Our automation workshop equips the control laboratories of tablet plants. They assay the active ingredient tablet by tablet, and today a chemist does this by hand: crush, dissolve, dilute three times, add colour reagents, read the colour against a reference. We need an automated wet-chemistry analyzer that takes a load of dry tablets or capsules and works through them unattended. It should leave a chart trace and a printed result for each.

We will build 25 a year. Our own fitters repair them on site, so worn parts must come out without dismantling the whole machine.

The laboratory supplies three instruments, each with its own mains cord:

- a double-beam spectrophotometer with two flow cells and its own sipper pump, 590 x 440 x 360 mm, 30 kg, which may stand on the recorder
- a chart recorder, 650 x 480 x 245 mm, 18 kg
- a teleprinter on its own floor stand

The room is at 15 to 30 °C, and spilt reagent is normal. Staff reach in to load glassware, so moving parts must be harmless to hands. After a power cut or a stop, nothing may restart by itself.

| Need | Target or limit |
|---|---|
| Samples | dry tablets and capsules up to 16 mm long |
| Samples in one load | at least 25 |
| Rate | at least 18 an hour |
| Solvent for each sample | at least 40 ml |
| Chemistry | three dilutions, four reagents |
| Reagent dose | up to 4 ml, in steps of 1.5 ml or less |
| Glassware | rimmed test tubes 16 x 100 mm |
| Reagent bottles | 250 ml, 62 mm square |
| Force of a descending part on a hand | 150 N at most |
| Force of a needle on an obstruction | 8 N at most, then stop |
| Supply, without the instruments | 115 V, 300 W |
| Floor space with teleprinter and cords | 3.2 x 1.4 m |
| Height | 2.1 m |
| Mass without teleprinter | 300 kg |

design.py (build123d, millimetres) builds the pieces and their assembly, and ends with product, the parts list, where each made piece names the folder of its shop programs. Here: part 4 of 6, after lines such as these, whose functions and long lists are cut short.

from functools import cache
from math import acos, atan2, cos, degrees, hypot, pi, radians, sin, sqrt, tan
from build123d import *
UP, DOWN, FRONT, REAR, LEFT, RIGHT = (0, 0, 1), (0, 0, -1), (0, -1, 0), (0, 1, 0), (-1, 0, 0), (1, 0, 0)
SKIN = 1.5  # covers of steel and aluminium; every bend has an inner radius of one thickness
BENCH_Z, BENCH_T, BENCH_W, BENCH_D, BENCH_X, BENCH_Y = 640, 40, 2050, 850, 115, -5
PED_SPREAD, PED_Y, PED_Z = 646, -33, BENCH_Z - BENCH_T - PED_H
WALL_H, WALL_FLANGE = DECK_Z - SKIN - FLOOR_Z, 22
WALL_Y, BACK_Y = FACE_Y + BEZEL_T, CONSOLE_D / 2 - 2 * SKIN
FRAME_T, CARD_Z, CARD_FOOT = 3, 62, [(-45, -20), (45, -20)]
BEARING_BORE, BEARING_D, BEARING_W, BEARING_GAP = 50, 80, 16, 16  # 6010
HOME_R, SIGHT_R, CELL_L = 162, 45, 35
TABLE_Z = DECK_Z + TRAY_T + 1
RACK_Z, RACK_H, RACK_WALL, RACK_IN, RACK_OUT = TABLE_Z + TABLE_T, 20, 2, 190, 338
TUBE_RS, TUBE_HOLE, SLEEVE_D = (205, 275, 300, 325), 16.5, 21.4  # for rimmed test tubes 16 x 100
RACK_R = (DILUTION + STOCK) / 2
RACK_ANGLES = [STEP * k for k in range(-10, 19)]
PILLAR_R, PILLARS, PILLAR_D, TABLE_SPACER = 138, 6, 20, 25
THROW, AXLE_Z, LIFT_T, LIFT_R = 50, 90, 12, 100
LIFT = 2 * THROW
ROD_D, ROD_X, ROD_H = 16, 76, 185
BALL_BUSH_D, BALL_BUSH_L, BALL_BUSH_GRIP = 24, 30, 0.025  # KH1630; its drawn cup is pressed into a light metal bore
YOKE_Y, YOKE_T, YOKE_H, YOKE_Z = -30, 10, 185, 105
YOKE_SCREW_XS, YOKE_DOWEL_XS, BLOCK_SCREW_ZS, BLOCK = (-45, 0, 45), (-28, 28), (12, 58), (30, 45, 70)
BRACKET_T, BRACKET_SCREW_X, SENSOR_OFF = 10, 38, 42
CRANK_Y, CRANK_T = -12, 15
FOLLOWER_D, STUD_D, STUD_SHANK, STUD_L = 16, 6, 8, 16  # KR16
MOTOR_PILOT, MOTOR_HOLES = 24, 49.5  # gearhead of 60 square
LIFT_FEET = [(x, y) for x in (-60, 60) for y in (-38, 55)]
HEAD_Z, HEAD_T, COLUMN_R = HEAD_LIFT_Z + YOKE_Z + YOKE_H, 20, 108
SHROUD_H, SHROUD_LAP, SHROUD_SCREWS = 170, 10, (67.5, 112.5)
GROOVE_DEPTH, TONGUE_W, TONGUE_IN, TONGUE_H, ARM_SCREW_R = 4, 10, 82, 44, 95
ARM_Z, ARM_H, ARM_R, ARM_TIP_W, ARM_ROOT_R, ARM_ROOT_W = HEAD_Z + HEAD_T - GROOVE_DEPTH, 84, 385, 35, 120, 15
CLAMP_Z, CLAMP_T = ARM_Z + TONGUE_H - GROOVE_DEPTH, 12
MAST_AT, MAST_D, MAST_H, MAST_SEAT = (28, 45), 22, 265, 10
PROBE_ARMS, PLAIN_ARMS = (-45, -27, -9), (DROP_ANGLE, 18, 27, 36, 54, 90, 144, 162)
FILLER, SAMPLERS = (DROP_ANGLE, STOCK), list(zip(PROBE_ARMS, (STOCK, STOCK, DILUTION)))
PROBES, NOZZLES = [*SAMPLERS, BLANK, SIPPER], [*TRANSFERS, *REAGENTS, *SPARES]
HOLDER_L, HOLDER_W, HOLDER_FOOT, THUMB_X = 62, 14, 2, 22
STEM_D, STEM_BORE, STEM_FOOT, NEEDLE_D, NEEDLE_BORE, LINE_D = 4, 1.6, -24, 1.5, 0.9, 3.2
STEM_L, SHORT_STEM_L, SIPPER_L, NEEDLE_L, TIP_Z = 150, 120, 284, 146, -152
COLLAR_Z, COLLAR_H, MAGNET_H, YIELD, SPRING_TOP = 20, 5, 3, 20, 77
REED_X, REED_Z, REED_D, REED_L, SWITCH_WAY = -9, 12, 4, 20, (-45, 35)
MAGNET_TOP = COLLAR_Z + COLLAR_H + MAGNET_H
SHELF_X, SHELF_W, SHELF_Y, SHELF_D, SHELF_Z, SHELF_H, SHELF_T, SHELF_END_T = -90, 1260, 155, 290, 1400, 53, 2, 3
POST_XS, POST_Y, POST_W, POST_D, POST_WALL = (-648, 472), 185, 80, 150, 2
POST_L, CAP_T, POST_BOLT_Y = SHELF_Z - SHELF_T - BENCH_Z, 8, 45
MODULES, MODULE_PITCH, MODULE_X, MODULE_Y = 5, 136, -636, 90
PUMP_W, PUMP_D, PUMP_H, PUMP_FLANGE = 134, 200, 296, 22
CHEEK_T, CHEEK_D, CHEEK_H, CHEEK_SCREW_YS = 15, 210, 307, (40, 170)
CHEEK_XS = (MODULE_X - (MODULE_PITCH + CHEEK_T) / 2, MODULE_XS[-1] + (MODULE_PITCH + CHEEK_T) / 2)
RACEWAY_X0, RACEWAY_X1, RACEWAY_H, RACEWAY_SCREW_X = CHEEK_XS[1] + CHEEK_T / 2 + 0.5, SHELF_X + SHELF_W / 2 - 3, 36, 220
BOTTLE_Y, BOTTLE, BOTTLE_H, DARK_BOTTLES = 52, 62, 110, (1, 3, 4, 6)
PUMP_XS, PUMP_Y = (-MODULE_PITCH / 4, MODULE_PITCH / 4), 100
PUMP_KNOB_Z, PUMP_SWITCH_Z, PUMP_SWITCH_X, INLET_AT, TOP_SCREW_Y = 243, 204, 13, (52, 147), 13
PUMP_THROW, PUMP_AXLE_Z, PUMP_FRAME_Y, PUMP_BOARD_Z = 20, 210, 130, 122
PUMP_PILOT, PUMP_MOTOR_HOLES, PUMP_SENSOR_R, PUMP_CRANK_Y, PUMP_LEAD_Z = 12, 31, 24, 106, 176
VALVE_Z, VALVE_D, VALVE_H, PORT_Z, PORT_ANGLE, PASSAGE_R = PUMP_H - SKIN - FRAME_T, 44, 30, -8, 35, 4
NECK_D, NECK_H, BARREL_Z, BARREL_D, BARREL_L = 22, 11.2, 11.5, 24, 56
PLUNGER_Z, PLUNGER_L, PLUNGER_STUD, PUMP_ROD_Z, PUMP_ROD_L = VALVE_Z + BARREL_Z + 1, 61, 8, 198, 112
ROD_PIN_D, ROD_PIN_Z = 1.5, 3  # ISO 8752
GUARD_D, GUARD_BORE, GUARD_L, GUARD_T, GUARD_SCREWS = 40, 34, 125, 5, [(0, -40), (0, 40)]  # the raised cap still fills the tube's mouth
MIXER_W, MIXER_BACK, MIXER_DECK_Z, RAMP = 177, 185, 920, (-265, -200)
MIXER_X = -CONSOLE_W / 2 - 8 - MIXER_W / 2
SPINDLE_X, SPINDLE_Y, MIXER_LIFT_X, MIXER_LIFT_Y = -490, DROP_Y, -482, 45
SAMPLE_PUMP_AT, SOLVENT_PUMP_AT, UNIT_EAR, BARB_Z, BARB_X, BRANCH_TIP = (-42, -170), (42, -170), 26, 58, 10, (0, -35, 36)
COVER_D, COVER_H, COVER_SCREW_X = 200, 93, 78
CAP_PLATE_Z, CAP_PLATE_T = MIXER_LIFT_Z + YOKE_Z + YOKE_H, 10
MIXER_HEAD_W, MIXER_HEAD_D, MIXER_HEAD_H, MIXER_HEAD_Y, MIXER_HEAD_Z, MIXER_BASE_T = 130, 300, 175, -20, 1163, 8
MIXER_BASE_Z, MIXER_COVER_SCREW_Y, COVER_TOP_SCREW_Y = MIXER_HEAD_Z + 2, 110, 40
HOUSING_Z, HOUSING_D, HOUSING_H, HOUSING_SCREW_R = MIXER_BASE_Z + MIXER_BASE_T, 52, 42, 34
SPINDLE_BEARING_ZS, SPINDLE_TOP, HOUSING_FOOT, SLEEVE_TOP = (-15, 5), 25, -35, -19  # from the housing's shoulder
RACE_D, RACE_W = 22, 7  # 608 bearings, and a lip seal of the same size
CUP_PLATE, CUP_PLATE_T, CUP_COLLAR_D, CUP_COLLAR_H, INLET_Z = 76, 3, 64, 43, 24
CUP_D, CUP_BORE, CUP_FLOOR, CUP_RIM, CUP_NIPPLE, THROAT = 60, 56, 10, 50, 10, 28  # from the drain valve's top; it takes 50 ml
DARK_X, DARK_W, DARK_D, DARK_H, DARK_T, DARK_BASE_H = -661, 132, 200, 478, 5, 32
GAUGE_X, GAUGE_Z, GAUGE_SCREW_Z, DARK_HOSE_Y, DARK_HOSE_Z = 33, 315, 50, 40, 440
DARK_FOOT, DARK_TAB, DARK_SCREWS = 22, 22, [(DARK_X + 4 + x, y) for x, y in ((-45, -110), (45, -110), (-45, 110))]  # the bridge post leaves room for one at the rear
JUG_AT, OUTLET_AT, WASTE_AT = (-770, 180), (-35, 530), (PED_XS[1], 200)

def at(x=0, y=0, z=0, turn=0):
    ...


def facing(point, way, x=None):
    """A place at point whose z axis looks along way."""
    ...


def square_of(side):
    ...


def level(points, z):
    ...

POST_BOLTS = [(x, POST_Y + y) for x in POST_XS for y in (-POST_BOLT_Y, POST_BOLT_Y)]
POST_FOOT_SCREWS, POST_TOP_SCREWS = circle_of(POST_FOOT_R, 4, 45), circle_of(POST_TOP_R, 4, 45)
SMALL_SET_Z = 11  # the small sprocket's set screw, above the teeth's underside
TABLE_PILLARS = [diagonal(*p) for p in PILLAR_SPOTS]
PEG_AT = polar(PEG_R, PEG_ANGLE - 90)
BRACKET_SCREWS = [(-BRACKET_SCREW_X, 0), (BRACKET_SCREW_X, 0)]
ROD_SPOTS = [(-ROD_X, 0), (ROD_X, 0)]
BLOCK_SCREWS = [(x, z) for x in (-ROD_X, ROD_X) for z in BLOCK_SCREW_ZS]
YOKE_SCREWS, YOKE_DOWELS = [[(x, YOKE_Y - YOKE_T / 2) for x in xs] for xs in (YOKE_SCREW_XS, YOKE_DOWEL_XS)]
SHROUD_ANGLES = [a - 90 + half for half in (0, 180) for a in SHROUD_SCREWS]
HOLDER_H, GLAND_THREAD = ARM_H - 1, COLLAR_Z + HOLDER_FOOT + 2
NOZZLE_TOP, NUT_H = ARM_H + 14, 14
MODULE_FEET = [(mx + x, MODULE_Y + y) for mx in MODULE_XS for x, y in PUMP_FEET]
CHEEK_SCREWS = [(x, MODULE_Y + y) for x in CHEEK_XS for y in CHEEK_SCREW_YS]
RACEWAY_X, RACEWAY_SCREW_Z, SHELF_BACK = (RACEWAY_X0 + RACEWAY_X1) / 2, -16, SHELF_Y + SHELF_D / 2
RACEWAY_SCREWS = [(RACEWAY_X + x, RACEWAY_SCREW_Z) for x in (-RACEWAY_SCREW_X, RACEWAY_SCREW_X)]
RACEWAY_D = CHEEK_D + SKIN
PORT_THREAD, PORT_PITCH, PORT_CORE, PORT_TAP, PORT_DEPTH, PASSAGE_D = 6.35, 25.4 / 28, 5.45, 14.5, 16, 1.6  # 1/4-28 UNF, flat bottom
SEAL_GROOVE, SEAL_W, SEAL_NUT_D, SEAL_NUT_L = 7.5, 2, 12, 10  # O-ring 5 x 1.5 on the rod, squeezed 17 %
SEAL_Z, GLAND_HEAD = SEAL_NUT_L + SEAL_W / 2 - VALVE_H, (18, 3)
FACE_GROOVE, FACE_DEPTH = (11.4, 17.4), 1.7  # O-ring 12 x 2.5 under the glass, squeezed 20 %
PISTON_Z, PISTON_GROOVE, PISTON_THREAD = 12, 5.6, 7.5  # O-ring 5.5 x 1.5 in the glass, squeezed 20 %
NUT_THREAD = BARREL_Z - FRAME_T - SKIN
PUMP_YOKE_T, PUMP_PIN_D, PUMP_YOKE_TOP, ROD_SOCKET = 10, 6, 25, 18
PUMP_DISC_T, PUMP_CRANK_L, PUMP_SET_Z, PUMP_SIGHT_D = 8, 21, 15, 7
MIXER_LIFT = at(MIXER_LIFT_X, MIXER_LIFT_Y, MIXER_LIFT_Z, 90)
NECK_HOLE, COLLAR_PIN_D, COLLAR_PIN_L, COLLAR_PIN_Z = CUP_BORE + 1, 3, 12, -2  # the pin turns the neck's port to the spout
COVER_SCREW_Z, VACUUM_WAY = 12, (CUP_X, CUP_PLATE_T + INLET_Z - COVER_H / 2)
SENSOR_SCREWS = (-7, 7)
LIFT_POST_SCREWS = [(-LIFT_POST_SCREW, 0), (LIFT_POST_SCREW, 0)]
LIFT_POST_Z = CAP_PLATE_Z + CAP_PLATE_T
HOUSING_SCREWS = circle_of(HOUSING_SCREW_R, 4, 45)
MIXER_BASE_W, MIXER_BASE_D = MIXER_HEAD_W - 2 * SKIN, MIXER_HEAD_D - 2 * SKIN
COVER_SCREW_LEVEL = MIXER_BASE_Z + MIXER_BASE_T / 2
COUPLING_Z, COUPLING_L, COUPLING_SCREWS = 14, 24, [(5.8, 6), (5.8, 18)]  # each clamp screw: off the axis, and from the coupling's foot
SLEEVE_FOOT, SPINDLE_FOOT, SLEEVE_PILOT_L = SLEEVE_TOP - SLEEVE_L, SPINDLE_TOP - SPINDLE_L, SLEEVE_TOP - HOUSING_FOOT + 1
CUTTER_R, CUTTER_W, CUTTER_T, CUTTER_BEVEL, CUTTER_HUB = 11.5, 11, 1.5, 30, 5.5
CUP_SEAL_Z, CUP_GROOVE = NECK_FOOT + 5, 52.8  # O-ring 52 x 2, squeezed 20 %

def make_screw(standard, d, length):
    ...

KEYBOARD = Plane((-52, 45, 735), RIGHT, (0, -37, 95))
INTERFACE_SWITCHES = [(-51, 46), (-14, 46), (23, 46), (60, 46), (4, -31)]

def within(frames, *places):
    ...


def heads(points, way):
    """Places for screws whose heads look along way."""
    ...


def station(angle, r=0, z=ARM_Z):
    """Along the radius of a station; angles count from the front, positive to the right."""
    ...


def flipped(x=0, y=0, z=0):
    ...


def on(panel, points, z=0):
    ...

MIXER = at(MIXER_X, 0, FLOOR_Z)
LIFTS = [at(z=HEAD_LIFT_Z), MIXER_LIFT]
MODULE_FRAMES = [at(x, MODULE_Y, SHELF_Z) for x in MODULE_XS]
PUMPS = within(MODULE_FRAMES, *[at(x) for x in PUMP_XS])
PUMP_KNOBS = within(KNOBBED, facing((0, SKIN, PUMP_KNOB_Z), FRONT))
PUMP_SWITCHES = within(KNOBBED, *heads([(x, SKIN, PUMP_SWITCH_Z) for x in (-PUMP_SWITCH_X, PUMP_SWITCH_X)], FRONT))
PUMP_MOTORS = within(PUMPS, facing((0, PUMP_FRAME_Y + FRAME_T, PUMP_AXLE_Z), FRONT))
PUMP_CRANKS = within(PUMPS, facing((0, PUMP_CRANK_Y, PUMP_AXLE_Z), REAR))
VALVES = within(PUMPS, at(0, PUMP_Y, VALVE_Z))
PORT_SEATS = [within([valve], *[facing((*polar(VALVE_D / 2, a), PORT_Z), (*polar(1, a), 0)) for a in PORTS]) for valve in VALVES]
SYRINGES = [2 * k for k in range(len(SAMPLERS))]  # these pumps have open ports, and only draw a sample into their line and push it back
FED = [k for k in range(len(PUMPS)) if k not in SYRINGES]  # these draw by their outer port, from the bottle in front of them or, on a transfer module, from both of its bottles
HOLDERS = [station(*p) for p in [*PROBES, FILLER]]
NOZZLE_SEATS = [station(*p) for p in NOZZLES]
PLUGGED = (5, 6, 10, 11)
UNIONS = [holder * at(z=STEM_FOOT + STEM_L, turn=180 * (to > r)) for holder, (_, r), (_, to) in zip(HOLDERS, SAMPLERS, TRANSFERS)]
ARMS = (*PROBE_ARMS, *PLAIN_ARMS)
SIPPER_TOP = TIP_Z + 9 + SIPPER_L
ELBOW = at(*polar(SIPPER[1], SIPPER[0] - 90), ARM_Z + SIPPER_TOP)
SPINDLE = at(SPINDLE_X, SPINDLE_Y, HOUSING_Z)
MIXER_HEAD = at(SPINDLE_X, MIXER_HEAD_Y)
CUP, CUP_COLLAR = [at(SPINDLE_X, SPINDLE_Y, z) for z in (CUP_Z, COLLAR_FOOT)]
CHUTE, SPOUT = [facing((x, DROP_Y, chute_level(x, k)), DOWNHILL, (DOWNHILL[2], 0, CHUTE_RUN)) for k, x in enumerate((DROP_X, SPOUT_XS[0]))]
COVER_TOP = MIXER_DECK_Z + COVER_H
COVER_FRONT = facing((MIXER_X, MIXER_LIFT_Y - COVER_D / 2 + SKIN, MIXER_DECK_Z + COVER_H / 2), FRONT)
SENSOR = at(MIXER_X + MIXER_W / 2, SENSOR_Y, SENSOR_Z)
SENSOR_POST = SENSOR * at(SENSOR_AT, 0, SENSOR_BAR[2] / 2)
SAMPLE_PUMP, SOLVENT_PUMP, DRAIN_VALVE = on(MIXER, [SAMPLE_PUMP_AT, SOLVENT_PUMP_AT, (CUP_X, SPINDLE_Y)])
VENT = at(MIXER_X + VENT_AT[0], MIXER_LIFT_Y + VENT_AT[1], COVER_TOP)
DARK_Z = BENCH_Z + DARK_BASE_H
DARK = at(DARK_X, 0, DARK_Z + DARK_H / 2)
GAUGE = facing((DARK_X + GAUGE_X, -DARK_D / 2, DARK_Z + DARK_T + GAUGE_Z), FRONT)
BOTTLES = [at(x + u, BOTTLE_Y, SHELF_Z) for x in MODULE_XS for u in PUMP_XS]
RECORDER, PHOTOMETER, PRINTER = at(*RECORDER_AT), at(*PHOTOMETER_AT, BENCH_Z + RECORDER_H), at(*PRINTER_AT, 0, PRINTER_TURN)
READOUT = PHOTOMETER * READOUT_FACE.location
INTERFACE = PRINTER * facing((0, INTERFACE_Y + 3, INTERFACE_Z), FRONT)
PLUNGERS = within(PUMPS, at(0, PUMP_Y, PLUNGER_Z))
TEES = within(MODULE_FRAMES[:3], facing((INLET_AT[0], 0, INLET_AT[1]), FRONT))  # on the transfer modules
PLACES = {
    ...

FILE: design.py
    "Table screw": heads(level(TABLE_PILLARS, RACK_Z + TABLE_SPACER), UP),
    "Peg": [at(*PEG_AT, RACK_Z)],
    "Peg screw": heads([(*PEG_AT, TABLE_Z)], DOWN),
    "Rack": [station(a, RACK_R, RACK_Z) for a in RACK_ANGLES],
    "Test tube": [station(a, r, RACK_Z + RACK_H) for a in RACK_ANGLES for r in TUBE_RS],

    "Lift base": LIFTS,
    "Lift base screw": within(LIFTS[:1], *heads(level(POST_TOP_SCREWS, 0), UP)),
    "Lift foot screw": within(LIFTS[1:], *heads(level(LIFT_FEET, 0), UP)),
    "Lift bracket": within(LIFTS, facing((0, BRACKET_T / 2, 0), FRONT)),
    "Bracket screw": within(LIFTS, *heads(level(BRACKET_SCREWS, -LIFT_T), DOWN)),
    "Guide rod": within(LIFTS, *[at(*p, -LIFT_T) for p in ROD_SPOTS]),
    "Rod set screw": within(LIFTS, *[facing((side * (ROD_X + ROD_D / 2 + 10), 0, -LIFT_T / 2), (side, 0, 0)) for side in (-1, 1)]),
    "Lift crank": within(LIFTS, facing((0, CRANK_Y, AXLE_Z), FRONT)),
    "Cam follower": within(LIFTS, facing((0, CRANK_Y - CRANK_T, AXLE_Z + THROW), FRONT)),
    "Lift yoke": within(LIFTS, facing((0, YOKE_Y, YOKE_Z), FRONT)),
    "Guide block": within(LIFTS, *[at(*p, YOKE_Z) for p in ROD_SPOTS]),
    "Ball bush": within(LIFTS, *[at(*p, YOKE_Z + z) for p in ROD_SPOTS for z in (0, BLOCK[2] - BALL_BUSH_L)]),
    "Guide block screw": within(LIFTS, *heads([(x, YOKE_Y - YOKE_T, YOKE_Z + z) for x, z in BLOCK_SCREWS], FRONT)),

    "Head plate": [at(z=HEAD_Z)],
    "Head plate screw": heads(level(YOKE_SCREWS, HEAD_Z + HEAD_T), UP),
    "Shroud": [at(0, 0, HEAD_Z + SHROUD_LAP - SHROUD_H, a) for a in (0, 180)],
    "Shroud screw": [facing((*polar(COLUMN_R, a), HEAD_Z + SHROUD_LAP / 2), (*polar(1, a), 0)) for a in SHROUD_ANGLES],
    "Head hub": [at(z=HEAD_Z + HEAD_T)],
    "Clamp disc": [at(z=CLAMP_Z)],
    "Mast": [at(*MAST_AT, HEAD_Z + HEAD_T - MAST_SEAT)],
    "Probe arm": [station(a) for a in PROBE_ARMS],
    "Arm": [station(a) for a in PLAIN_ARMS],
    "Arm screw": [station(a, ARM_SCREW_R, CLAMP_Z + CLAMP_T) for a in ARMS if a != FILLER[0]],
    "Arm knob": [station(FILLER[0], ARM_SCREW_R, CLAMP_Z + CLAMP_T)],
    "Probe block": HOLDERS,
    "Thumb screw": within(HOLDERS, at(THUMB_X, 0, ARM_H), at(-THUMB_X, 0, ARM_H))[:-1],
    "Probe gland": within(HOLDERS[:4], at(z=-HOLDER_FOOT)),
    "Sipper gland": within(HOLDERS[4:5], at(z=-HOLDER_FOOT)),
    "Sample nozzle": within(HOLDERS[5:], at(z=-HOLDER_FOOT)),
    "Sample line ring": within(HOLDERS[5:], at(z=-58)),
    "Probe stem": within(HOLDERS[:3], at(z=STEM_FOOT)),
    "Short stem": within(HOLDERS[3:4], at(z=STEM_FOOT)),
    "Sipper stem": within(HOLDERS[4:5], at(z=SIPPER_TOP - SIPPER_L)),
    "Needle": within(HOLDERS[:4], at(z=TIP_Z)),
    "Depth collar": within(HOLDERS[:5], at(z=COLLAR_Z)),
    "Stem set screw": within(HOLDERS[:5], facing((4, 0, COLLAR_Z + COLLAR_H / 2), RIGHT)),
    "Probe magnet": within(HOLDERS[:5], at(z=MAGNET_TOP - MAGNET_H)),
    "Probe switch": within(HOLDERS[:5], at(REED_X, 0, REED_Z)),
    "Probe spring": within(HOLDERS[:5], at(z=MAGNET_TOP)),
    "Union": UNIONS,
    "Sipper elbow": [ELBOW],
    "Tube nut": within(HOLDERS[:3], at(z=STEM_FOOT + STEM_L + 12)) + [ELBOW * facing((-9, 0, 9), LEFT)],
    "Line sleeve": within(HOLDERS[3:4], at(z=STEM_FOOT + SHORT_STEM_L)),
    "Line plug": [NOZZLE_SEATS[k] * at(z=NOZZLE_TOP) for k in PLUGGED],
    "Line ring": within(NOZZLE_SEATS, at(z=-3.5)),
    "Nozzle": NOZZLE_SEATS,
    "Nozzle nut": within(NOZZLE_SEATS, at(z=ARM_H)),

    "Bridge post": [at(x, POST_Y, BENCH_Z + POST_L / 2) for x in POST_XS],
    "Post cap": [at(x, POST_Y, z) for x in POST_XS for z in (BENCH_Z, BENCH_Z + POST_L - CAP_T)],
    "Post washer": heads(level(POST_BOLTS, BENCH_Z - BENCH_T), DOWN),
    "Post bolt": heads(level(POST_BOLTS, BENCH_Z - BENCH_T - 1.6), DOWN),
    "Shelf": [at(z=SHELF_Z)],
    "Shelf bolt": heads(level(POST_BOLTS, SHELF_Z), UP),
    "Shelf end": [facing((SHELF_X + side * (SHELF_W / 2 - SHELF_END_T), SHELF_Y, SHELF_Z - SHELF_H / 2), (side, 0, 0)) for side in (-1, 1)],
    "Shelf fascia": [facing((SHELF_X, SHELF_Y - SHELF_D / 2, SHELF_Z - SHELF_H / 2), FRONT)],
    "Raceway": [flipped(RACEWAY_X, MODULE_Y + RACEWAY_D / 2, SHELF_Z + RACEWAY_H)],
    "Raceway screw": heads([(x, SHELF_BACK + SKIN, SHELF_Z + z) for x, z in RACEWAY_SCREWS], REAR),
    "Cheek": [facing((CHEEK_XS[0] - CHEEK_T / 2, MODULE_Y, SHELF_Z), RIGHT)],
    "Inner cheek": [facing((CHEEK_XS[1] - CHEEK_T / 2, MODULE_Y, SHELF_Z), RIGHT)],
    "Cheek screw": heads(level(CHEEK_SCREWS, SHELF_Z - SHELF_T), DOWN),
    "Module screw": heads(level(MODULE_FEET, SHELF_Z - SHELF_T), DOWN),
    "Pale bottle": [p for k, p in enumerate(BOTTLES) if k not in DARK_BOTTLES],
    "Dark bottle": [BOTTLES[k] for k in DARK_BOTTLES],

    "Pump case": MODULE_FRAMES,
    "Transfer front": MODULE_FRAMES[:3],
    "Reagent front": MODULE_FRAMES[3:],
    "Pump frame": MODULE_FRAMES,
    "Pump top screw": within(PUMPS, at(0, TOP_SCREW_Y, PUMP_H)),
    "Pump knob": within(PUMP_KNOBS, at(z=3)),
    "Pump switch": PUMP_SWITCHES,
    "Pump motor": PUMP_MOTORS,
    "Pump motor shaft": PUMP_MOTORS,
    "Pump motor screw": within(PUMP_MOTORS, *[at(x, 0, FRAME_T) for x in (-PUMP_MOTOR_HOLES / 2, PUMP_MOTOR_HOLES / 2)]),
    "Pump crank": PUMP_CRANKS,
    "Crank pin": within(PUMP_CRANKS, at(0, PUMP_THROW, PUMP_DISC_T - 18)),
    "Pump set screw": within(PUMP_CRANKS, facing((0, 8.5, PUMP_SET_Z), REAR)),
    "Pump yoke": within(PUMPS, facing((0, PUMP_Y + PUMP_YOKE_T / 2, PUMP_AXLE_Z - PUMP_THROW), FRONT)),
    "Pump rod": within(PUMPS, at(0, PUMP_Y, PUMP_ROD_Z)),
    "Rod pin": within(PUMPS, facing((0, PUMP_Y + PUMP_YOKE_T / 2, PUMP_ROD_Z + ROD_PIN_Z), FRONT)),
    "Plunger": PLUNGERS,
    "Plunger seal": within(PLUNGERS, at(z=PISTON_Z)),
    "Plunger cap": within(PLUNGERS, at(z=PLUNGER_L)),
    "Valve block": VALVES,
    "Rod seal": within(VALVES, at(z=SEAL_Z)),
    "Rod gland": within(VALVES, at(z=-VALVE_H)),
    "Check valve": [PORT_SEATS[k][k % 2] for k in FED],
    "Outlet valve": [PORT_SEATS[k][1 - k % 2] for k in FED],
    "Port union": [seat for k in SYRINGES for seat in PORT_SEATS[k]],
    "Barrel nut": within(PUMPS, at(0, PUMP_Y, PUMP_H)),
    "Barrel seal": within(VALVES, at(z=(NECK_H - FACE_DEPTH + BARREL_Z) / 2)),
    "Barrel": within(VALVES, at(z=BARREL_Z)),
    "Line tee": TEES,
    "Guard plate": within(MODULE_FRAMES, at(0, PUMP_Y, PUMP_H)),
    "Guard tube": within(PUMPS, at(0, PUMP_Y, PUMP_H + GUARD_T)),
    "Guard screw": within(MODULE_FRAMES, *heads([(x, PUMP_Y + y, PUMP_H + GUARD_T) for x, y in GUARD_SCREWS], UP)),

    "Mixer plinth": [MIXER],
    "Mixer right side": [MIXER * at(MIXER_W / 2)],
    "Mixer left side": [MIXER * at(-MIXER_W / 2)],
    "Mixer deck": [MIXER],
    "Mixer front": [MIXER * facing((0, WALL_Y + SKIN, WALL_H / 2), FRONT)],
    "Lift cover": [flipped(MIXER_X, MIXER_LIFT_Y + SKIN / 2, COVER_TOP)],
    "Lift cover front": [COVER_FRONT],
    "Lift cover screw": on(COVER_FRONT, [(x, COVER_H / 2 - COVER_SCREW_Z) for x in (-COVER_SCREW_X, COVER_SCREW_X)], SKIN),
    "Vent union": [VENT],
    "Vent nut": [VENT * flipped(z=-SKIN)],
    "Post wiper": [at(SPINDLE_X, MIXER_LIFT_Y, COVER_TOP)],
    "Sensor bracket": [SENSOR],
    "Sensor post": [SENSOR_POST],
    "Sensor screw": within([SENSOR], *heads([(-SKIN, 0, z) for z in SENSOR_SCREWS], LEFT)),
    "Spout": [SPOUT],
    "Cap plate": [MIXER_LIFT * at(z=YOKE_Z + YOKE_H)],
    "Cap plate screw": within([MIXER_LIFT], *heads(level(YOKE_SCREWS, YOKE_Z + YOKE_H + CAP_PLATE_T), UP)),
    "Lift post": [at(SPINDLE_X, MIXER_LIFT_Y, LIFT_POST_Z, 90)],
    "Lift post screw": within([at(SPINDLE_X, MIXER_LIFT_Y, 0, 90)], *heads(level(LIFT_POST_SCREWS, CAP_PLATE_Z), DOWN), *heads(level(LIFT_POST_SCREWS, HOUSING_Z), UP)),
    "Mixer base": [MIXER_HEAD * at(z=MIXER_BASE_Z)],
    "Mixer cover": [MIXER_HEAD * at(z=MIXER_HEAD_Z)],
    "Mixer cover side": [MIXER_HEAD * facing((x, 0, MIXER_HEAD_Z), RIGHT) for x in (-MIXER_HEAD_W / 2, MIXER_BASE_W / 2)],
    "Mixer cover screw": [MIXER_HEAD * facing((side * MIXER_HEAD_W / 2, y, COVER_SCREW_LEVEL), (side, 0, 0)) for side in (-1, 1) for y in (-MIXER_COVER_SCREW_Y, MIXER_COVER_SCREW_Y)],
    "Cover top screw": [MIXER_HEAD * at(0, COVER_TOP_SCREW_Y, MIXER_HEAD_Z + MIXER_HEAD_H)],
    "Spindle housing": [SPINDLE],
    "Spindle bearing inner": [SPINDLE * at(z=z) for z in (*SPINDLE_BEARING_ZS, SLEEVE_FOOT + RACE_W)],
    "Spindle bearing outer": [SPINDLE * at(z=z) for z in (*SPINDLE_BEARING_ZS, SLEEVE_FOOT + RACE_W)],
    "Spindle spacer": [SPINDLE * at(z=SPINDLE_BEARING_ZS[0] + RACE_W)],
    "Spindle": [SPINDLE * at(z=SPINDLE_FOOT)],
    "Coupling": [SPINDLE * at(z=COUPLING_Z)],
    "Spindle motor": [SPINDLE * at(z=HOUSING_H)],
    "Spindle motor shaft": [SPINDLE * at(z=HOUSING_H)],
    "Spindle motor screw": within([SPINDLE], *heads(level(HOUSING_SCREWS, HOUSING_H + 5), UP)),
    "Sleeve": [SPINDLE * at(z=SLEEVE_FOOT)],
    "Sleeve clip": [SPINDLE * at(z=HOUSING_FOOT - 8)],
    "Lip seal": [SPINDLE * at(z=SLEEVE_FOOT)],
    "Cutter": [SPINDLE * at(z=SPINDLE_FOOT - CUTTER_T)],
    "Cutter screw": [SPINDLE * facing((0, 0, SPINDLE_FOOT - CUTTER_T), DOWN)],
    "Cup plate": [CUP_COLLAR * at(z=-CUP_PLATE_T)],
    "Cup": [CUP],
    "Cup collar": [CUP_COLLAR],
    "Cup seal": [CUP_COLLAR * at(z=CUP_SEAL_Z)],
    "Collar pin": [CUP_COLLAR * facing((0, CUP_COLLAR_D / 2 - 0.5, COLLAR_PIN_Z), FRONT)],
    "Sample pump": [SAMPLE_PUMP],
    "Solvent pump": [SOLVENT_PUMP],
    "Drain valve": [DRAIN_VALVE],

    "Housing base": [flipped(DARK_X + 4, 0, DARK_Z)],
    "Housing screw": heads(level(DARK_SCREWS, BENCH_Z + SKIN), UP),
    "Housing lid": [at(DARK_X, 0, z) for z in (DARK_Z, DARK_Z + DARK_H - DARK_T)],
    "Lid plug": [at(DARK_X, 0, DARK_Z + DARK_H - 2 * DARK_T)],
    "Housing front": [DARK * facing((0, y, 0), FRONT) for y in (DARK_T - DARK_D / 2, DARK_D / 2)],
    "Housing side": [DARK * facing((x, 0, 0), RIGHT) for x in (-DARK_W / 2, DARK_W / 2 - DARK_T)],
    "Vacuum pump": [at(DARK_X, 0, DARK_Z + DARK_T)],
    "Gauge scale": [GAUGE],
    "Gauge tube": [GAUGE],
    "Gauge valve": [GAUGE * at(9, -53)],
    "Gauge screw": within([GAUGE], *heads([(0, z, -DARK_T) for z in (-GAUGE_SCREW_Z, GAUGE_SCREW_Z)], DOWN)),
    "Solvent jug": [at(*JUG_AT, BENCH_Z, 60)],
    "Outlet box": [at(*OUTLET_AT, 0, -25)],

    **{name: [RECORDER] for name in ("Recorder base", "Recorder", "Recorder controls", "Recorder keys", "Pen rail", "Chart")},
    **{name: [PHOTOMETER] for name in ("Photometer base", "Photometer")},
    "Readout panel": [READOUT],
    "Readout keys": on(READOUT, [(104, 104)], -2),
    "Readout knob": on(READOUT, [(-102, 62), (0, 107)], -2),
    **{name: [PRINTER] for name in ("Printer stand", "Printer", "Printer paper", "Copy holder", "Line guide", "Tape punch", "Chad box", "Interface")},
    "Printer keys": [PRINTER * KEYBOARD.location],
    "Interface switch": on(INTERFACE, INTERFACE_SWITCHES),
    "Interface knob": on(INTERFACE, [(-47, -32)]),
    "Interface counter": on(INTERFACE, [(54, -32)]),
}

SCREWS = {
    "Bench screw": ("TAPPING", 4.8, 25), "Pedestal screw": ("TAPPING", 3.5, 9.5), "Hood screw": ("TAPPING", 3.5, 9.5), "Panel screw": ("ISO7380", 3, 8),
    "Fan screw": ("ISO7380", 4, 35), "Floor screw": ("TAPPING", 4.8, 13), "Earth stud": ("ISO7380", 4, 12), "Board screw": ("ISO7380", 3, 6),
    "Chassis screw": ("ISO7380", 5, 16), "Centre post screw": ("ISO4762", 6, 16), "Hub screw": ("ISO7380", 5, 16), "Pillar screw": ("ISO7380", 6, 20),
    "Indexer screw": ("ISO4762", 5, 80), "Set screw": ("ISO4026", 5, 6), "Gearmotor screw": ("ISO4762", 5, 20), "Ring screw": ("ISO7380", 4, 12),
    "Table screw": ("ISO4762", 6, 45), "Lift base screw": ("ISO4762", 5, 20), "Lift foot screw": ("TAPPING", 4.8, 22), "Bracket screw": ("ISO4762", 5, 25),
    "Guide block screw": ("ISO4762", 5, 20), "Head plate screw": ("ISO4762", 5, 30), "Shroud screw": ("ISO7380", 3, 8), "Arm screw": ("ISO4762", 5, 65),
    "Post bolt": ("ISO4762", 8, 50), "Shelf bolt": ("ISO7380", 8, 12), "Raceway screw": ("TAPPING", 3.5, 9.5), "Cheek screw": ("TAPPING", 3.5, 25),
    "Module screw": ("TAPPING", 3.5, 9.5), "Pump top screw": ("TAPPING", 3.5, 9.5), "Pump motor screw": ("ISO7380", 3, 8), "Pump set screw": ("ISO4026", 4, 6),
    "Lift cover screw": ("TAPPING", 3.5, 9.5), "Sensor screw": ("ISO4762", 4, 10), "Cap plate screw": ("ISO4762", 5, 20), "Lift post screw": ("ISO4762", 4, 20),
    "Mixer cover screw": ("ISO7380", 3, 8), "Spindle motor screw": ("ISO4762", 4, 55), "Cutter screw": ("ISO7380", 4, 10), "Gauge screw": ("ISO4762", 4, 10),
    "Bench bolt": ("ISO4762", 5, 50), "Hatch screw": ("TAPPING", 3.5, 9.5), "Shoe screw": ("ISO4762", 6, 20), "Peg screw": ("ISO7380", 6, 16), "Rod set screw": ("ISO4026", 5, 10),
    "Stem set screw": ("ISO4026", 2, 2), "Plinth screw": ("TAPPING", 3.5, 9.5), "Cover top screw": ("TAPPING", 3.5, 9.5),
    "Guard screw": ("TAPPING", 3.5, 9.5), "Housing screw": ("TAPPING", 4.8, 25),
}


def copies(name, piece):
    return [place * piece for place in PLACES[name]]


def screws(name):
    return copies(name, make_screw(*SCREWS[name]))


# ---- What each piece is

STEEL, ALLOY, SHEET_ALLOY, STAINLESS, WETTED, ACETAL, TURNING = "steel DC01", "aluminium 6061-T6", "aluminium 5052-H32", "stainless steel 303", "stainless steel 316", "acetal (POM)", "steel C45"
WHITE, PALE, GREY, DARK_GREY, BLACK = "#e6e5e0 paint", "#a9a8a4 paint", "#8b8a87 paint", "#353433 paint", "#1b1a1a paint"
BRIGHT, ZINC = "aluminium", "zinc steel"

MADE = {
    "Bench top": ("plywood", WHITE), "Pedestal side": (STEEL, "#c4c3bf paint"), "Pedestal floor": (STEEL, PALE), "Pedestal top": (STEEL, DARK_GREY),
    "Pedestal front": (STEEL, PALE), "Pedestal back": (STEEL, PALE), "Pedestal trim": (SHEET_ALLOY, BLACK), "Foot rail": ("mild steel S235", DARK_GREY),
    "Console plinth": (STEEL, DARK_GREY), "Chassis rail": ("mild steel S235", DARK_GREY), "Deck": (STEEL, WHITE), "Console side": (STEEL, GREY), "Console left side": (STEEL, GREY),
    "Console front": (STEEL, GREY), "Console back": (STEEL, GREY), "Console fascia": (STEEL, GREY), "Hatch": (STEEL, GREY), "Bezel": (ALLOY, PALE),
    "Program panel": (SHEET_ALLOY, GREY), "Power panel": (SHEET_ALLOY, GREY), "Mixer panel": (SHEET_ALLOY, GREY), "Card frame": (SHEET_ALLOY, BRIGHT),
    "Sequencer board": ("FR4", "green"), "Relay board": ("FR4", "green"), "Drip tray": ("PVC", "black plastic"), "Chute": ("stainless steel 304", "stainless steel"),
    "Chassis": (ALLOY, BRIGHT), "Centre post": (TURNING, "blackened steel"), "Hub": (ALLOY, BRIGHT), "Bearing spacer": (ALLOY, BRIGHT),
    "Table sprocket": ("structural steel S355", ZINC), "Pillar": (ALLOY, BRIGHT), "Geneva shaft": (STAINLESS, "stainless steel"), "Geneva wheel": ("alloy steel 42CrMo4", "blackened steel"),
    "Pin wheel": (TURNING, "blackened steel"), "Indexer spacer": (ALLOY, BRIGHT), "Indexer plate": (ALLOY, BRIGHT), "Chain shoe": ("structural steel S355", ZINC),
    "Table plate": (ALLOY, BLACK), "Pocket ring": (ACETAL, "black plastic"), "Inner ring": (ACETAL, "black plastic"), "Peg": (ALLOY, BLACK), "Rack": ("PP", "#c9c8c2 plastic"),
    "Lift base": (ALLOY, BRIGHT), "Lift bracket": (ALLOY, BRIGHT), "Lift crank": ("structural steel S355", ZINC), "Lift yoke": (ALLOY, BRIGHT), "Guide block": (ALLOY, BRIGHT),
    "Head plate": (ALLOY, BRIGHT), "Shroud": (SHEET_ALLOY, "#b9b8b4 paint"), "Head hub": (ALLOY, DARK_GREY), "Clamp disc": (ALLOY, BRIGHT), "Mast": ("stainless steel 304", "stainless steel"),
    "Probe arm": (ACETAL, "#dddcd6 plastic"), "Arm": (ACETAL, "#dddcd6 plastic"), "Probe block": (ALLOY, BRIGHT), "Thumb screw": (STAINLESS, "stainless steel"),
    "Probe gland": (ACETAL, "grey plastic"), "Sipper gland": (ACETAL, "black plastic"), "Sample nozzle": (ACETAL, "grey plastic"), "Probe stem": (WETTED, "stainless steel"),
    "Short stem": (WETTED, "stainless steel"), "Sipper stem": (WETTED, "stainless steel"), "Needle": (WETTED, "stainless steel"), "Probe spring": ("stainless steel 304", "stainless steel"),
    "Nozzle": (ACETAL, "black plastic"), "Nozzle nut": (STAINLESS, "stainless steel"),
    "Bridge post": ("mild steel S235", "#626160 paint"), "Post cap": ("mild steel S235", "#626160 paint"), "Shelf": (STEEL, DARK_GREY), "Shelf end": (STEEL, DARK_GREY),
    "Shelf fascia": (SHEET_ALLOY, GREY), "Raceway": (STEEL, DARK_GREY), "Cheek": ("plywood", DARK_GREY), "Inner cheek": ("plywood", DARK_GREY),
    "Pump case": (SHEET_ALLOY, GREY), "Transfer front": (SHEET_ALLOY, GREY), "Reagent front": (SHEET_ALLOY, GREY), "Pump frame": (SHEET_ALLOY, BRIGHT),
    "Pump crank": (ALLOY, BRIGHT), "Pump yoke": (ACETAL, "white plastic"), "Pump rod": (WETTED, "stainless steel"), "Plunger": (WETTED, "stainless steel"),
    "Plunger cap": (STAINLESS, "chrome"), "Valve block": ("PTFE", "white plastic"), "Rod gland": (ACETAL, "white plastic"), "Barrel nut": (STAINLESS, "chrome"),
    "Guard plate": ("acrylic", "clear"), "Guard tube": ("acrylic", "clear"),
    "Mixer plinth": (STEEL, DARK_GREY), "Mixer right side": (STEEL, GREY), "Mixer left side": (STEEL, GREY), "Mixer deck": (STEEL, WHITE), "Mixer front": (STEEL, GREY),

    "Lift cover": (STEEL, PALE), "Lift cover front": (STEEL, GREY), "Sensor bracket": (ALLOY, "#6c6b69 paint"), "Sensor post": (ACETAL, "grey plastic"), "Cap plate": (ALLOY, BRIGHT),
    "Lift post": (STAINLESS, "stainless steel"), "Mixer base": (ALLOY, BRIGHT), "Mixer cover": (SHEET_ALLOY, GREY), "Mixer cover side": (SHEET_ALLOY, PALE),
    "Spindle housing": (ALLOY, BLACK), "Spindle spacer": (ALLOY, BRIGHT), "Spindle": (WETTED, "stainless steel"), "Sleeve": (WETTED, BLACK), "Spout": ("stainless steel 304", "stainless steel"),
    "Cutter": ("stainless steel 420", "stainless steel"), "Cup plate": ("acrylic", "white plastic"), "Cup": (WETTED, "stainless steel"), "Cup collar": (ACETAL, "#d4d3cd plastic"),
    "Housing base": (STEEL, DARK_GREY), "Housing lid": ("acrylic", "#171515 plastic"), "Lid plug": ("acrylic", "#171515 plastic"), "Housing front": ("acrylic", "#171515 plastic"), "Housing side": ("acrylic", "#171515 plastic"),
}


def thread(male, d, pitch, start, end):
    ends = [(0, 0, p) if isinstance(p, (int, float)) else p for p in (start, end)]
    return {"male": male, "d": d, "pitch": pitch, "from": list(ends[0]), "to": list(ends[1])}


GLAND_TOP = COLLAR_Z + HOLDER_FOOT
THREADS = {
    "Probe block": [thread(False, 10, 1, -HOLDER_FOOT, GLAND_THREAD - HOLDER_FOOT), *[thread(False, 5, 0.8, (x, 0, HOLDER_H), (x, 0, HOLDER_H - 11)) for x in (-THUMB_X, THUMB_X)]],
    **{name: [thread(True, 10, 1, 2, GLAND_TOP)] for name in ("Probe gland", "Sipper gland", "Sample nozzle")},
    "Thumb screw": [thread(True, 5, 0.8, -2, -10)],
    "Nozzle": [thread(True, 12, 1, ARM_H - 1, NOZZLE_TOP)],
    "Nozzle nut": [thread(False, 12, 1, 0, NUT_H)],
    "Valve block": [thread(True, NECK_D, 1.5, 3, NECK_H), thread(False, SEAL_NUT_D, 1, -VALVE_H, SEAL_NUT_L - 1.5 - VALVE_H)],
    "Rod gland": [thread(True, SEAL_NUT_D, 1, 1.5, SEAL_NUT_L - 3)],
    "Barrel nut": [thread(False, NECK_D, 1.5, 0, NUT_THREAD)],
    "Pump rod": [thread(True, 5, 0.8, PUMP_ROD_L - 7, PUMP_ROD_L)],
    "Plunger": [thread(False, 5, 0.8, 0, PISTON_THREAD), thread(True, 5, 0.8, PLUNGER_L + 2, PLUNGER_L + PLUNGER_STUD)],
    "Plunger cap": [thread(False, 5, 0.8, 0, 10)],
    "Cup": [thread(True, 10, 1, -2, -CUP_NIPPLE)],
    "Drain valve": [thread(False, 10, 1, BARB_Z, BARB_Z - CUP_NIPPLE - 1)],
    "Weld stud": [thread(True, 4, 0.7, 0.8, 12)],
    "Levelling foot": [thread(True, 8, 1.25, 16, PED_Z - 0.8)],
    "Locknut": [thread(False, BEARING_BORE, 1.5, 0, 11)],
    "Small sprocket": [thread(False, 5, 0.8, (12, 0, SMALL_SET_Z), (6, 0, SMALL_SET_Z))],
    "Depth collar": [thread(False, 2, 0.4, (4, 0, COLLAR_H / 2), (STEM_D / 2, 0, COLLAR_H / 2))],
    "Gearmotor": [thread(False, 5, 0.8, (x, y, 0), (x, y, -14)) for x, y in square_of(MOTOR_HOLES)],
    "Pump motor": [thread(False, 3, 0.5, (x, 0, 0), (x, 0, -6)) for x in (-PUMP_MOTOR_HOLES / 2, PUMP_MOTOR_HOLES / 2)],
    **{name: [thread(True, 8, 1, 0, -CELL_L)] for name in ("Photocell", "Sample photocell")},
    "Cam follower": [thread(True, STUD_D, 1, -STUD_SHANK, -STUD_L)],
    "Arm knob": [thread(True, 5, 0.8, -45, -65)],
    **{name: [thread(True, PORT_THREAD, PORT_PITCH, 1, 3 - PORT_DEPTH)] for name in ("Check valve", "Outlet valve", "Port union")},
    "Tube nut": [thread(True, PORT_THREAD, PORT_PITCH, 1, -6)],
    "Union": [thread(False, PORT_THREAD, PORT_PITCH, 12, 6)],
    "Sipper elbow": [thread(False, PORT_THREAD, PORT_PITCH, (-9, 0, 9), (-3, 0, 9))],
    **{name: [thread(True, 9.5, 0.8, 0, 7)] for name in ("Potentiometer", "Stroke switch")},
    "Panel nut": [thread(False, 9.5, 0.8, 0, 2.4)],
    "Toggle": [thread(True, 6, 0.75, 0, 7)],
    "Pump switch": [thread(True, 6, 0.75, 0, 6)],
    "Line tee": [thread(True, 6, 0.75, 0, -8)],
    "Switch nut": [thread(False, 6, 0.75, 0, 2)],
    "Fuse holder": [thread(True, 16, 1.5, 0, -8)],
    "Gland nut": [thread(False, 16, 1.5, 0, 5)],
    "Vent union": [thread(True, 12, 1.5, 0, -8)],
    "Vent nut": [thread(False, 12, 1.5, 0, 5)],
    "Gauge scale": [thread(False, 4, 0.7, (0, z, 0), (0, z, 6.5)) for z in (-GAUGE_SCREW_Z, GAUGE_SCREW_Z)],
}

GEARMOTOR, PUMP_MOTOR = "DC gear motor 24 V 30 W, 15 rpm, 10 N m, 60 square, with spring-applied brake", "DC gear motor 24 V 5 W, 15 rpm, 1.5 N m, 37 round"
SPINDLE_MOTOR, ROCKER = "brushless motor 24 V 150 W, 15000 rpm, with built-in driver, RS-485, 9 A limit", "rocker switch 125 V 10 A, snap-in 17 x 30"
PUSH_BUTTON, LATCHING_BUTTON = "square push button switch 24 V, snap-in 19", "latching square push button switch 24 V 3 A, changeover, snap-in 19"
PHOTOCELL = "reflective photocell sensor with lamp, 24 V, open-collector output, M8 x 1"
FLOW_GAUGE, CHART_RECORDER = "flowmeter unit with control valve", "10 inch chart recorder unit 115 V 40 W"
SPECTROPHOTOMETER, TELEPRINTER = "double-beam spectrophotometer 115 V 200 W with two flow cuvettes of 10 mm, sipper pump and readout", "ASR-33 teleprinter 115 V 250 W on stand, with data interface"
# name in the trade, finish, grams
BOUGHT = {
    "Levelling foot": ("levelling foot M8 x 53, pad 40", "black plastic", 60), "Waste bottle": ("HDPE waste carboy 10 l", "white plastic", 600),
    "Button": (PUSH_BUTTON, "black plastic", 12), "Button lens": (PUSH_BUTTON, "white plastic", 2), "Latching button": (LATCHING_BUTTON, "black plastic", 14), "Latching lens": (LATCHING_BUTTON, "white plastic", 2),
    "Rocker": (ROCKER, "grey plastic", 15), "Rocker lens": (ROCKER, "white plastic", 3), "Fan nut": ("ISO10511 M4", ZINC, 1), "Bench washer": ("large washer 5.3 x 15 x 1.2", ZINC, 1.5),
    "Earth washer": ("toothed washer 4.3 x 8", ZINC, 0.1), "Earth nut": ("ISO4032 M4", ZINC, 0.7), "Earth lug": ("crimp ring terminal M4", "nickel", 1),
    "Toggle": ("miniature toggle switch 24 V 3 A, M6 bush", "blackened steel", 5), "Switch nut": ("panel nut M6 x 0.75", ZINC, 0.4), "Lamp": ("LED 5", "dark red plastic", 0.3), "Potentiometer": ("panel potentiometer 10k, 3/8 bush, 1/4 shaft", ZINC, 20),
    "Stroke switch": ("rotary switch 24 V, 4 detents, with resistor chain 10k, 3/8 bush, 1/4 shaft", ZINC, 22), "Weld stud": ("aluminium weld stud M4 x 12", BRIGHT, 0.5),
    "Panel nut": ("panel nut 3/8-32", ZINC, 1.3), "Knob": ("fluted push-on knob 30 for 1/4 shaft", "black plastic", 10), "Pump knob": ("fluted push-on knob 24 for 1/4 shaft", "black plastic", 7),
    "Fan": ("fan 24 V 2 W, 80 x 25", "black plastic", 90), "Gland": ("GLAND M16", "black plastic", 10), "Fuse holder": ("panel fuse holder with slow fuse 250 V 4 A", "black plastic", 15),
    "Gland nut": ("gland locknut M16 x 1.5", "black plastic", 2), "Supply": ("enclosed transformer power supply 115 V to 24 V 10 A, with overload and thermal cut-out", ZINC, 4500),
    "Contactor": ("contactor 24 V coil, 20 A, with a holding contact", "grey plastic", 180), "Tray drain": ("flanged PVC hose spigot 8", "grey plastic", 3),
    "Hub bearing inner": ("ball bearing 6010-2RS", "steel", 100), "Hub bearing outer": ("ball bearing 6010-2RS", "steel", 160), "Locknut": ("bearing locknut KM10, M50 x 1.5", "steel", 140),
    "Chain": ("roller chain 06B-1, 144 links", "blackened steel", 560), "Small sprocket": ("sprocket 06B, 12 teeth, bore 12", "blackened steel", 75),
    "Shoe spacer": ("spacer 6.4 x 16 x 8", ZINC, 11), "Key": ("parallel key DIN 6885 A 4 x 4 x 14", "steel", 1.7), "Geneva pin": ("ISO2338 8x16", "steel", 6), "Bush": ("flanged sintered bronze bush 12 x 16 x 10", "bronze", 9),
    "Gearmotor": (GEARMOTOR, "#44464a paint", 1220), "Gearmotor shaft": (GEARMOTOR, "steel", 45), "Photocell": (f"{PHOTOCELL}, range 10 mm", "nickel", 15), "Sample photocell": (f"{PHOTOCELL}, range 50 mm", "nickel", 15),
    "Test tube": ("rimmed test tube 16 x 100", "clear", 10), "Guide rod": ("hardened ground shaft 16 h6 x 197", "steel", 310), "Cam follower": ("cam follower bearing KR16", "steel", 19),
    "Ball bush": ("linear ball bearing KH1630, 16 x 24 x 30", "steel", 28), "Dowel": ("ISO2338 4x16", "steel", 1.6), "Collar pin": ("ISO2338 3x12", "stainless steel", 0.7),
    "Probe magnet": ("ring magnet 8 x 4.1 x 3", "nickel", 0.8), "Probe switch": ("reed switch 24 V, potted, 4 x 20", "black plastic", 1),
    "Arm knob": ("knurled thumb screw M5 x 65", "black plastic", 25), "Depth collar": ("set collar 4 x 8 x 5, tapped M2", "stainless steel", 2), "Union": ("double check valve, spring-loaded, 4 mm compression inlet, 1/4-28 port, 3.2 mm outlet", "stainless steel", 11),
    "Sipper elbow": ("compression elbow, 4 mm tube to 1/4-28", "grey plastic", 12), "Tube nut": ("nut 1/4-28 with ferrule for 3.2 mm line", "black plastic", 1), "Post washer": ("ISO7089 M8", ZINC, 2),
    "Line plug": ("rubber plug 9, bore 3", "black rubber", 1), "Line sleeve": ("silicone sleeve 3 x 6 x 16", "white plastic", 0.4), "Line ring": ("ORING 3x3", "black rubber", 0.2), "Sample line ring": ("ORING 3x1.6", "black rubber", 0.05),
    "Plunger seal": ("ORING 5.5x1.5", "black rubber", 0.1), "Barrel seal": ("ORING 12x2.5", "black rubber", 0.4), "Cup seal": ("ORING 52x2", "black rubber", 1), "Sleeve clip": ("band clip 25", "stainless steel", 11),
    "Sample pump": ("reversible peristaltic pump 24 V 5 W, 1 ml/s, barbs for 1.6 bore", "black plastic", 110), "Solvent pump": ("solenoid metering pump 24 V 6 W, 0.5 ml a stroke within 0.5 %, with spring-loaded valves", "black plastic", 110),
    "Drain valve": ("solenoid valve 24 V 4 W, normally shut, bore 5, M10 x 1 inlet with O-ring and filtered branch", "grey plastic", 170),
    "Pale bottle": ("square HDPE reagent bottle 250 ml with cap", "white plastic", 40), "Dark bottle": ("square amber HDPE reagent bottle 250 ml with cap", "#201a16 plastic", 40),
    "Pump switch": ("miniature push button switch 24 V 1 A, M6 bush", "black plastic", 3), "Pump motor": (PUMP_MOTOR, ZINC, 190), "Pump motor shaft": (PUMP_MOTOR, "steel", 7), "Crank pin": ("ISO2338 6x18", "steel", 4),
    "Rod seal": ("ORING 5x1.5", "black rubber", 0.1), "Check valve": ("PTFE check valve 1/4-28, spring-loaded, opens at 0.1 bar", "white plastic", 3),
    "Outlet valve": ("PTFE anti-siphon check valve 1/4-28, spring-loaded, opens at 1 bar", "white plastic", 3), "Port union": ("PTFE union 1/4-28 for 3.2 mm line", "white plastic", 3), "Line tee": ("PTFE panel tee for 3.2 mm line, M6 x 0.75 tail", "white plastic", 3), "Barrel": ("precision-bore borosilicate syringe barrel 8 x 24 x 56", "clear", 52),
    "Lip seal": ("rotary shaft lip seal 8 x 22 x 7", "black rubber", 2), "Table spacer": ("spacer tube 6.4 x 8.5 x 25", "stainless steel", 4.8), "Ring spacer": ("spacer tube 4.3 x 6 x 2.5", "stainless steel", 0.3),
    "Large grommet": ("rubber grommet for a 30 hole", "black rubber", 3), "Grommet": ("rubber grommet for a 16 hole", "black rubber", 1.5), "Small grommet": ("rubber grommet for a 12 hole", "black rubber", 1),
    "Post wiper": ("rubber grommet for a 34 hole, bore 28.6", "black rubber", 3),
    "Photocell nut": ("ISO4035 M8x1", ZINC, 2.9), "Rod pin": ("spring pin ISO 8752 1.5 x 10", "stainless steel", 0.1),
    "Vent union": ("bulkhead hose union M12", "white plastic", 5), "Vent nut": ("union locknut M12 x 1.5", "white plastic", 1),
    "Spindle bearing inner": ("BEARING 608", "steel", 4), "Spindle bearing outer": ("BEARING 608", "steel", 8), "Coupling": ("rigid clamp coupling 8 x 8", BRIGHT, 10),
    "Spindle motor": (SPINDLE_MOTOR, "black paint", 950), "Spindle motor shaft": (SPINDLE_MOTOR, "steel", 14),
    "Vacuum pump": ("diaphragm vacuum pump 24 V 20 W with filter trap", "grey paint", 2200), "Gauge scale": (FLOW_GAUGE, "white plastic", 80), "Gauge tube": (FLOW_GAUGE, "#2a2928 plastic", 60),
    "Gauge valve": (FLOW_GAUGE, "chrome", 30), "Solvent jug": ("amber glass jug 4 l", "#1c1511 plastic", 1300), "Outlet box": ("floor outlet box 115 V 15 A", DARK_GREY, 600),
    "Recorder base": (CHART_RECORDER, DARK_GREY, 5000), "Recorder": (CHART_RECORDER, "#7b7a78 paint", 12600), "Recorder controls": (CHART_RECORDER, "black plastic", 150),
    "Recorder keys": (CHART_RECORDER, "white plastic", 30), "Pen rail": (CHART_RECORDER, DARK_GREY, 200), "Chart": (CHART_RECORDER, "white paint", 20),
    "Photometer base": (SPECTROPHOTOMETER, DARK_GREY, 9000), "Photometer": (SPECTROPHOTOMETER, "#7b7a78 paint", 20600), "Readout panel": (SPECTROPHOTOMETER, "#4c4b4a paint", 300),
    "Readout keys": (SPECTROPHOTOMETER, "white plastic", 30), "Readout knob": (SPECTROPHOTOMETER, "chrome", 35),
    "Printer stand": (TELEPRINTER, "#777674 paint", 5500), "Printer": (TELEPRINTER, "#c6c4be plastic", 15000), "Printer paper": (TELEPRINTER, "white paint", 600),
    "Tape punch": (TELEPRINTER, "#93918d plastic", 1700), "Chad box": (TELEPRINTER, "#d6d5d0 plastic", 100), "Interface": (TELEPRINTER, PALE, 1600), "Printer keys": (TELEPRINTER, "#5d5c5a plastic", 400),
    "Copy holder": (TELEPRINTER, "#8b8a87 paint", 400), "Line guide": (TELEPRINTER, "chrome", 50),
    "Interface switch": (TELEPRINTER, "white plastic", 8), "Interface knob": (TELEPRINTER, "black plastic", 20), "Interface counter": (TELEPRINTER, "black plastic", 40),
}
BOUGHT_MATERIALS = {"Test tube": "glass", "Barrel": "glass", "Solvent jug": "glass", "Large grommet": "rubber EPDM", "Grommet": "rubber EPDM", "Small grommet": "rubber EPDM", "Post wiper": "rubber EPDM",
                    **dict.fromkeys(("Rod seal", "Plunger seal", "Barrel seal", "Cup seal", "Lip seal", "Line ring", "Sample line ring", "Line plug"), "rubber FKM"),
                    **dict.fromkeys(("Check valve", "Outlet valve", "Port union", "Line tee"), "PTFE"), "Tray drain": "PVC", "Weld stud": SHEET_ALLOY,
                    "Line sleeve": "silicone", "Bush": "sintered bronze", "Pale bottle": "HDPE", "Dark bottle": "HDPE"}


def piece_list():
    pieces = {name: {"folder": name.lower().replace(" ", "_"), "material": material, "finish": finish} for name, (material, finish) in MADE.items()}
    pieces |= {name: {"bought": trade, "finish": finish, "grams": grams} for name, (trade, finish, grams) in BOUGHT.items()}
    pieces |= {name: {"bought": f"{standard} {'M' * standard.startswith('ISO')}{d}x{length}", "finish": "stainless steel"} for name, (standard, d, length) in SCREWS.items()}
    for name, threads in THREADS.items():
        pieces[name]["threads"] = threads
    for name, material in BOUGHT_MATERIALS.items():
        pieces[name]["material"] = material
    return pieces


def each(name, picks=None):
    """The names of a piece's copies; picks count from 0."""
    picks = range(len(PLACES[name])) if picks is None else [picks] if isinstance(picks, int) else picks
    return [f"{name}-{k + 1}" for k in picks]


def every(*names):
    return [copy for name in names for copy in each(name)]


def one(name, k=0):
    return f"{name}-{k + 1}"


def share(k, size, first=0):
    return range(first + k * size, first + (k + 1) * size)


def spot(place, x=0, y=0, z=0):
    return [round(v, 4) for v in (place * Pos(x, y, z)).position]


def aim(place, x=0, y=0, z=1):
    return [round(v, 6) for v in (place * Pos(x, y, z)).position - place.position]


# ---- Bodies, joints and drives

STEMS = [*each("Probe stem"), one("Short stem"), one("Sipper stem")]
GLANDS = [*each("Probe gland"), one("Sipper gland")]
PROBE_TOPS = [[one("Union", k), one("Tube nut", k)] for k in range(3)] + [each("Line sleeve"), [one("Sipper elbow"), one("Tube nut", 3)]]
LIFT_NAMES = ("head", "mixer")


def carriage(k):
    return [one("Lift yoke", k), *each("Guide block", share(k, 2)), *each("Ball bush", share(k, 4)), *each("Guide block screw", share(k, 4)), *each("Dowel", share(k, 2, 4))]


BODIES = {
    "frame": [one("Bench top")],
    "pin wheel": [one("Gearmotor shaft"), one("Key"), one("Pin wheel"), one("Geneva pin"), one("Set screw", 2)],
    "geneva wheel": [one("Geneva wheel"), one("Geneva shaft"), one("Small sprocket"), *each("Set screw", (0, 1))],
    "table": every("Hub", "Hub bearing outer", "Bearing spacer", "Table sprocket", "Hub screw", "Pillar", "Pillar screw", "Table plate", "Pocket ring", "Ring spacer", "Ring screw", "Inner ring", "Table spacer", "Table screw", "Peg", "Peg screw", "Rack", "Test tube"),
    **{f"{name} crank": [one("Gearmotor shaft", k + 1), one("Key", k + 1), one("Lift crank", k), one("Cam follower", k), one("Set screw", k + 3)] for k, name in enumerate(LIFT_NAMES)},
    "head": carriage(0) + every("Head plate", "Head plate screw", "Shroud", "Shroud screw", "Head hub", "Clamp disc", "Mast", "Probe arm", "Arm", "Arm screw", "Arm knob",
                                "Probe block", "Thumb screw", "Probe gland", "Sipper gland", "Sample nozzle", "Sample line ring", "Probe spring", "Probe switch", "Nozzle", "Nozzle nut", "Line ring", "Line plug"),
    **{f"probe {k + 1}": [STEMS[k], one("Depth collar", k), one("Stem set screw", k), one("Probe magnet", k), *each("Needle")[k:k + 1], *PROBE_TOPS[k]] for k in range(len(PROBES))},
    "mixer": carriage(1) + every("Cap plate", "Cap plate screw", "Lift post", "Lift post screw", "Mixer base", "Mixer cover", "Mixer cover side", "Mixer cover screw", "Cover top screw", "Spindle housing",
                                 "Spindle bearing outer", "Spindle spacer", "Spindle motor", "Spindle motor screw", "Sleeve", "Sleeve clip", "Lip seal"),
    "spindle": every("Spindle", "Spindle bearing inner", "Coupling", "Spindle motor shaft", "Cutter", "Cutter screw"),
    **{f"pump crank {k + 1}": [one(name, k) for name in ("Pump motor shaft", "Pump crank", "Crank pin", "Pump set screw")] for k in range(len(PUMPS))},
    **{f"plunger {k + 1}": [one(name, k) for name in ("Pump yoke", "Pump rod", "Rod pin", "Plunger", "Plunger seal", "Plunger cap")] for k in range(len(PUMPS))},
}


def joint(name, kind, carrier, moves, place, axis=None, **more):
    return {"name": name, "type": kind, "on": carrier, "moves": moves, "at": spot(place), "axis": list(axis or aim(place)), **more}


JOINTS = [
    joint("index", "hinge", "frame", "pin wheel", PLACES["Pin wheel"][0]),
    joint("geneva", "hinge", "frame", "geneva wheel", PLACES["Geneva wheel"][0]),
    joint("turntable", "hinge", "frame", "table", PLACES["Hub"][0]),
    *[joint(f"{name} crank", "hinge", "frame", f"{name} crank", PLACES["Lift crank"][k]) for k, name in enumerate(LIFT_NAMES)],
    *[joint(f"{name} lift", "slide", "frame", name, PLACES["Guide block"][2 * k], range=[-LIFT, 0]) for k, name in enumerate(LIFT_NAMES)],
    *[joint(f"probe {k + 1}", "slide", "head", f"probe {k + 1}", PLACES["Depth collar"][k], range=[0, YIELD]) for k in range(len(PROBES))],
    joint("spindle", "hinge", "mixer", "spindle", SPINDLE),
    *[joint(f"pump {k + 1}", "hinge", "frame", f"pump crank {k + 1}", place) for k, place in enumerate(PUMP_CRANKS)],
    *[joint(f"plunger {k + 1}", "slide", "frame", f"plunger {k + 1}", place, range=[0, 2 * PUMP_THROW]) for k, place in enumerate(VALVES)],
]
LOOPS = [{"between": [f"plunger {k + 1}", f"pump crank {k + 1}"], "type": "slot", "at": spot(pin, z=4), "axis": aim(pin), "along": list(RIGHT)} for k, pin in enumerate(PLACES["Crank pin"])]
FOLLOWERS = [{"joint": "geneva", "between": every("Geneva wheel", "Geneva pin"), "pushed": True}]  # between steps the pin wheel's cam locks it
FOLLOWERS += [{"joint": f"{name} lift", "between": [one("Lift yoke", k), one("Cam follower", k)], "toward": -1} for k, name in enumerate(LIFT_NAMES)]
DRIVES = [{"joint": name, "by": [one("Gearmotor", k), one("Gearmotor shaft", k)], "rated": 10, "peak": 20, "speed": 90, "brake": True} for k, name in enumerate(("index", "head crank", "mixer crank"))]
DRIVES += [{"joint": "spindle", "by": every("Spindle motor", "Spindle motor shaft"), "rated": 0.095, "peak": 0.115, "speed": 90000}]
DRIVES += [{"joint": f"pump {k + 1}", "by": [one("Pump motor", k), one("Pump motor shaft", k)], "rated": 1.5, "peak": 3, "speed": 90} for k in range(len(PUMPS))]


def joined(how, some, others):
    """Joins two lists of copies, each of the shorter to its even share of the longer."""
    some, others = [each(v) if isinstance(v, str) else v for v in (some, others)]
    count = max(len(some), len(others))
    return [[some[k * len(some) // count], others[k * len(others) // count], how] for k in range(count)]


PANEL_NAMES = ("Program panel", "Power panel", "Mixer panel")
PANEL_BUTTONS = (range(0, 5), range(5, 6), range(6, 10))
PANEL_POTS = (range(0, 2), range(2, 3), range(3, 5))
PUMP_FRONTS = every("Transfer front", "Reagent front")
PUMP_POTS = [[0], [1], [2], [3, 4], [5, 6]]
JOINS = [
    # Spot welds on laps, short TIG seams on edges
    *joined("weld", "Pedestal side", "Pedestal floor"), *joined("weld", "Pedestal side", "Pedestal top"), *joined("weld", "Pedestal side", "Pedestal front"), *joined("weld", "Foot rail", "Pedestal floor"),
    *joined("weld", each("Chassis rail", range(3)), "Console plinth"), *joined("weld", each("Chassis rail", 3), "Mixer plinth"),
    *[[side, other, "weld"] for side in every("Console left side", "Console side") for other in every("Deck", "Console front", "Console back")],
    *joined("weld", "Chute", "Deck"), *joined("weld", "Spout", "Mixer right side"), *joined("weld", "Weld stud", "Power panel"),
    *joined("weld", "Console fascia", "Console front"), *joined("weld", "Post cap", "Bridge post"), *joined("weld", "Shelf end", "Shelf"), *joined("weld", "Mixer cover side", "Mixer cover"),
    *joined("weld", every("Mixer left side", "Mixer right side", "Lift cover"), "Mixer deck"), *joined("weld", every("Mixer left side", "Mixer right side"), "Mixer front"),
    *joined("solder", "Needle", STEMS[:4]),  # silver-brazed with a torch
    # Trim adhesive, solvent cement on acrylic and PVC, sealant under tray and cup plate, epoxy round glass, lamps, mast, magnets and reed switches
    *joined("glue", "Drip tray", every("Deck", "Tray drain")), *joined("glue", "Cup plate", "Mixer deck"), *joined("glue", "Probe magnet", STEMS), *joined("glue", "Probe switch", each("Probe block", range(len(PROBES)))),
    *joined("glue", "Pedestal trim", "Pedestal front"), *joined("glue", "Shelf fascia", "Shelf"), *joined("glue", "Barrel", "Barrel nut"), *joined("glue", "Lamp", "Program panel"), *joined("glue", "Mast", "Head plate"),
    *joined("glue", each("Housing lid", 0), every("Housing base", "Housing front", "Housing side")), *joined("glue", each("Housing lid", 1), "Lid plug"), *joined("glue", "Guard tube", "Guard plate"),
    *joined("glue", "Housing front", each("Housing side", 0)), *joined("glue", "Housing front", each("Housing side", 1)),
    *joined("press", "Hub bearing inner", "Centre post"), *joined("press", "Spindle bearing inner", "Spindle"),  # transition fits, held by the locknut and by retaining compound
    *joined("press", "Hub bearing outer", "Hub"), *joined("press", "Bush", every("Chassis", "Indexer plate")), *joined("press", "Geneva pin", "Pin wheel"),
    *joined("press", "Guide rod", "Lift base"), *joined("press", "Crank pin", "Pump crank"), *joined("press", "Sensor post", "Sensor bracket"), *joined("press", "Ball bush", "Guide block"),
    *joined("press", each("Dowel", range(4)), "Centre post"), *joined("press", each("Dowel", range(4, 8)), "Lift yoke"), *joined("press", "Collar pin", "Cup collar"),
    *joined("press", "Rod pin", "Pump rod"), *joined("press", "Rod pin", "Pump yoke"),
    *joined("press", each("Spindle bearing outer", (0, 1)), "Spindle housing"), *joined("press", ["Spindle bearing outer-3", "Lip seal-1", "Spindle housing-1"], "Sleeve"), *joined("clamp", "Sleeve clip", "Sleeve"),
    *joined("press", every("Knob", "Pump knob"), every("Potentiometer", "Stroke switch")), *joined("press", "Line plug", each("Nozzle", PLUGGED)), *joined("press", "Line ring", "Nozzle"),
    *joined("press", "Sample line ring", "Sample nozzle"), *joined("press", "Line sleeve", "Short stem"), *joined("clamp", "Coupling", every("Spindle", "Spindle motor shaft")),
    *joined("crimp", every("Union", "Sipper elbow"), STEMS[:3] + STEMS[4:]),  # a nut swages the fitting's ferrule onto the stem
    *[join for panel, picks in zip(PANEL_NAMES, PANEL_BUTTONS) for join in joined("snap", each("Button", picks), panel)], *joined("snap", every("Latching button", "Rocker"), "Power panel"),
    *joined("rests", every("Solvent jug", "Recorder base"), "Bench top"), *joined("rests", "Photometer base", "Recorder"),
    *joined("rests", "Rack", "Table plate"), *joined("rests", "Test tube", "Rack"), *joined("rests", every("Pale bottle", "Dark bottle"), "Shelf"), *joined("rests", "Cup collar", "Cup plate"),
    *joined("rests", "Waste bottle", "Pedestal floor"), *joined("rests", "Vacuum pump", each("Housing lid", 0)), *joined("rests", each("Housing lid", 1), every("Housing front", "Housing side")),
]
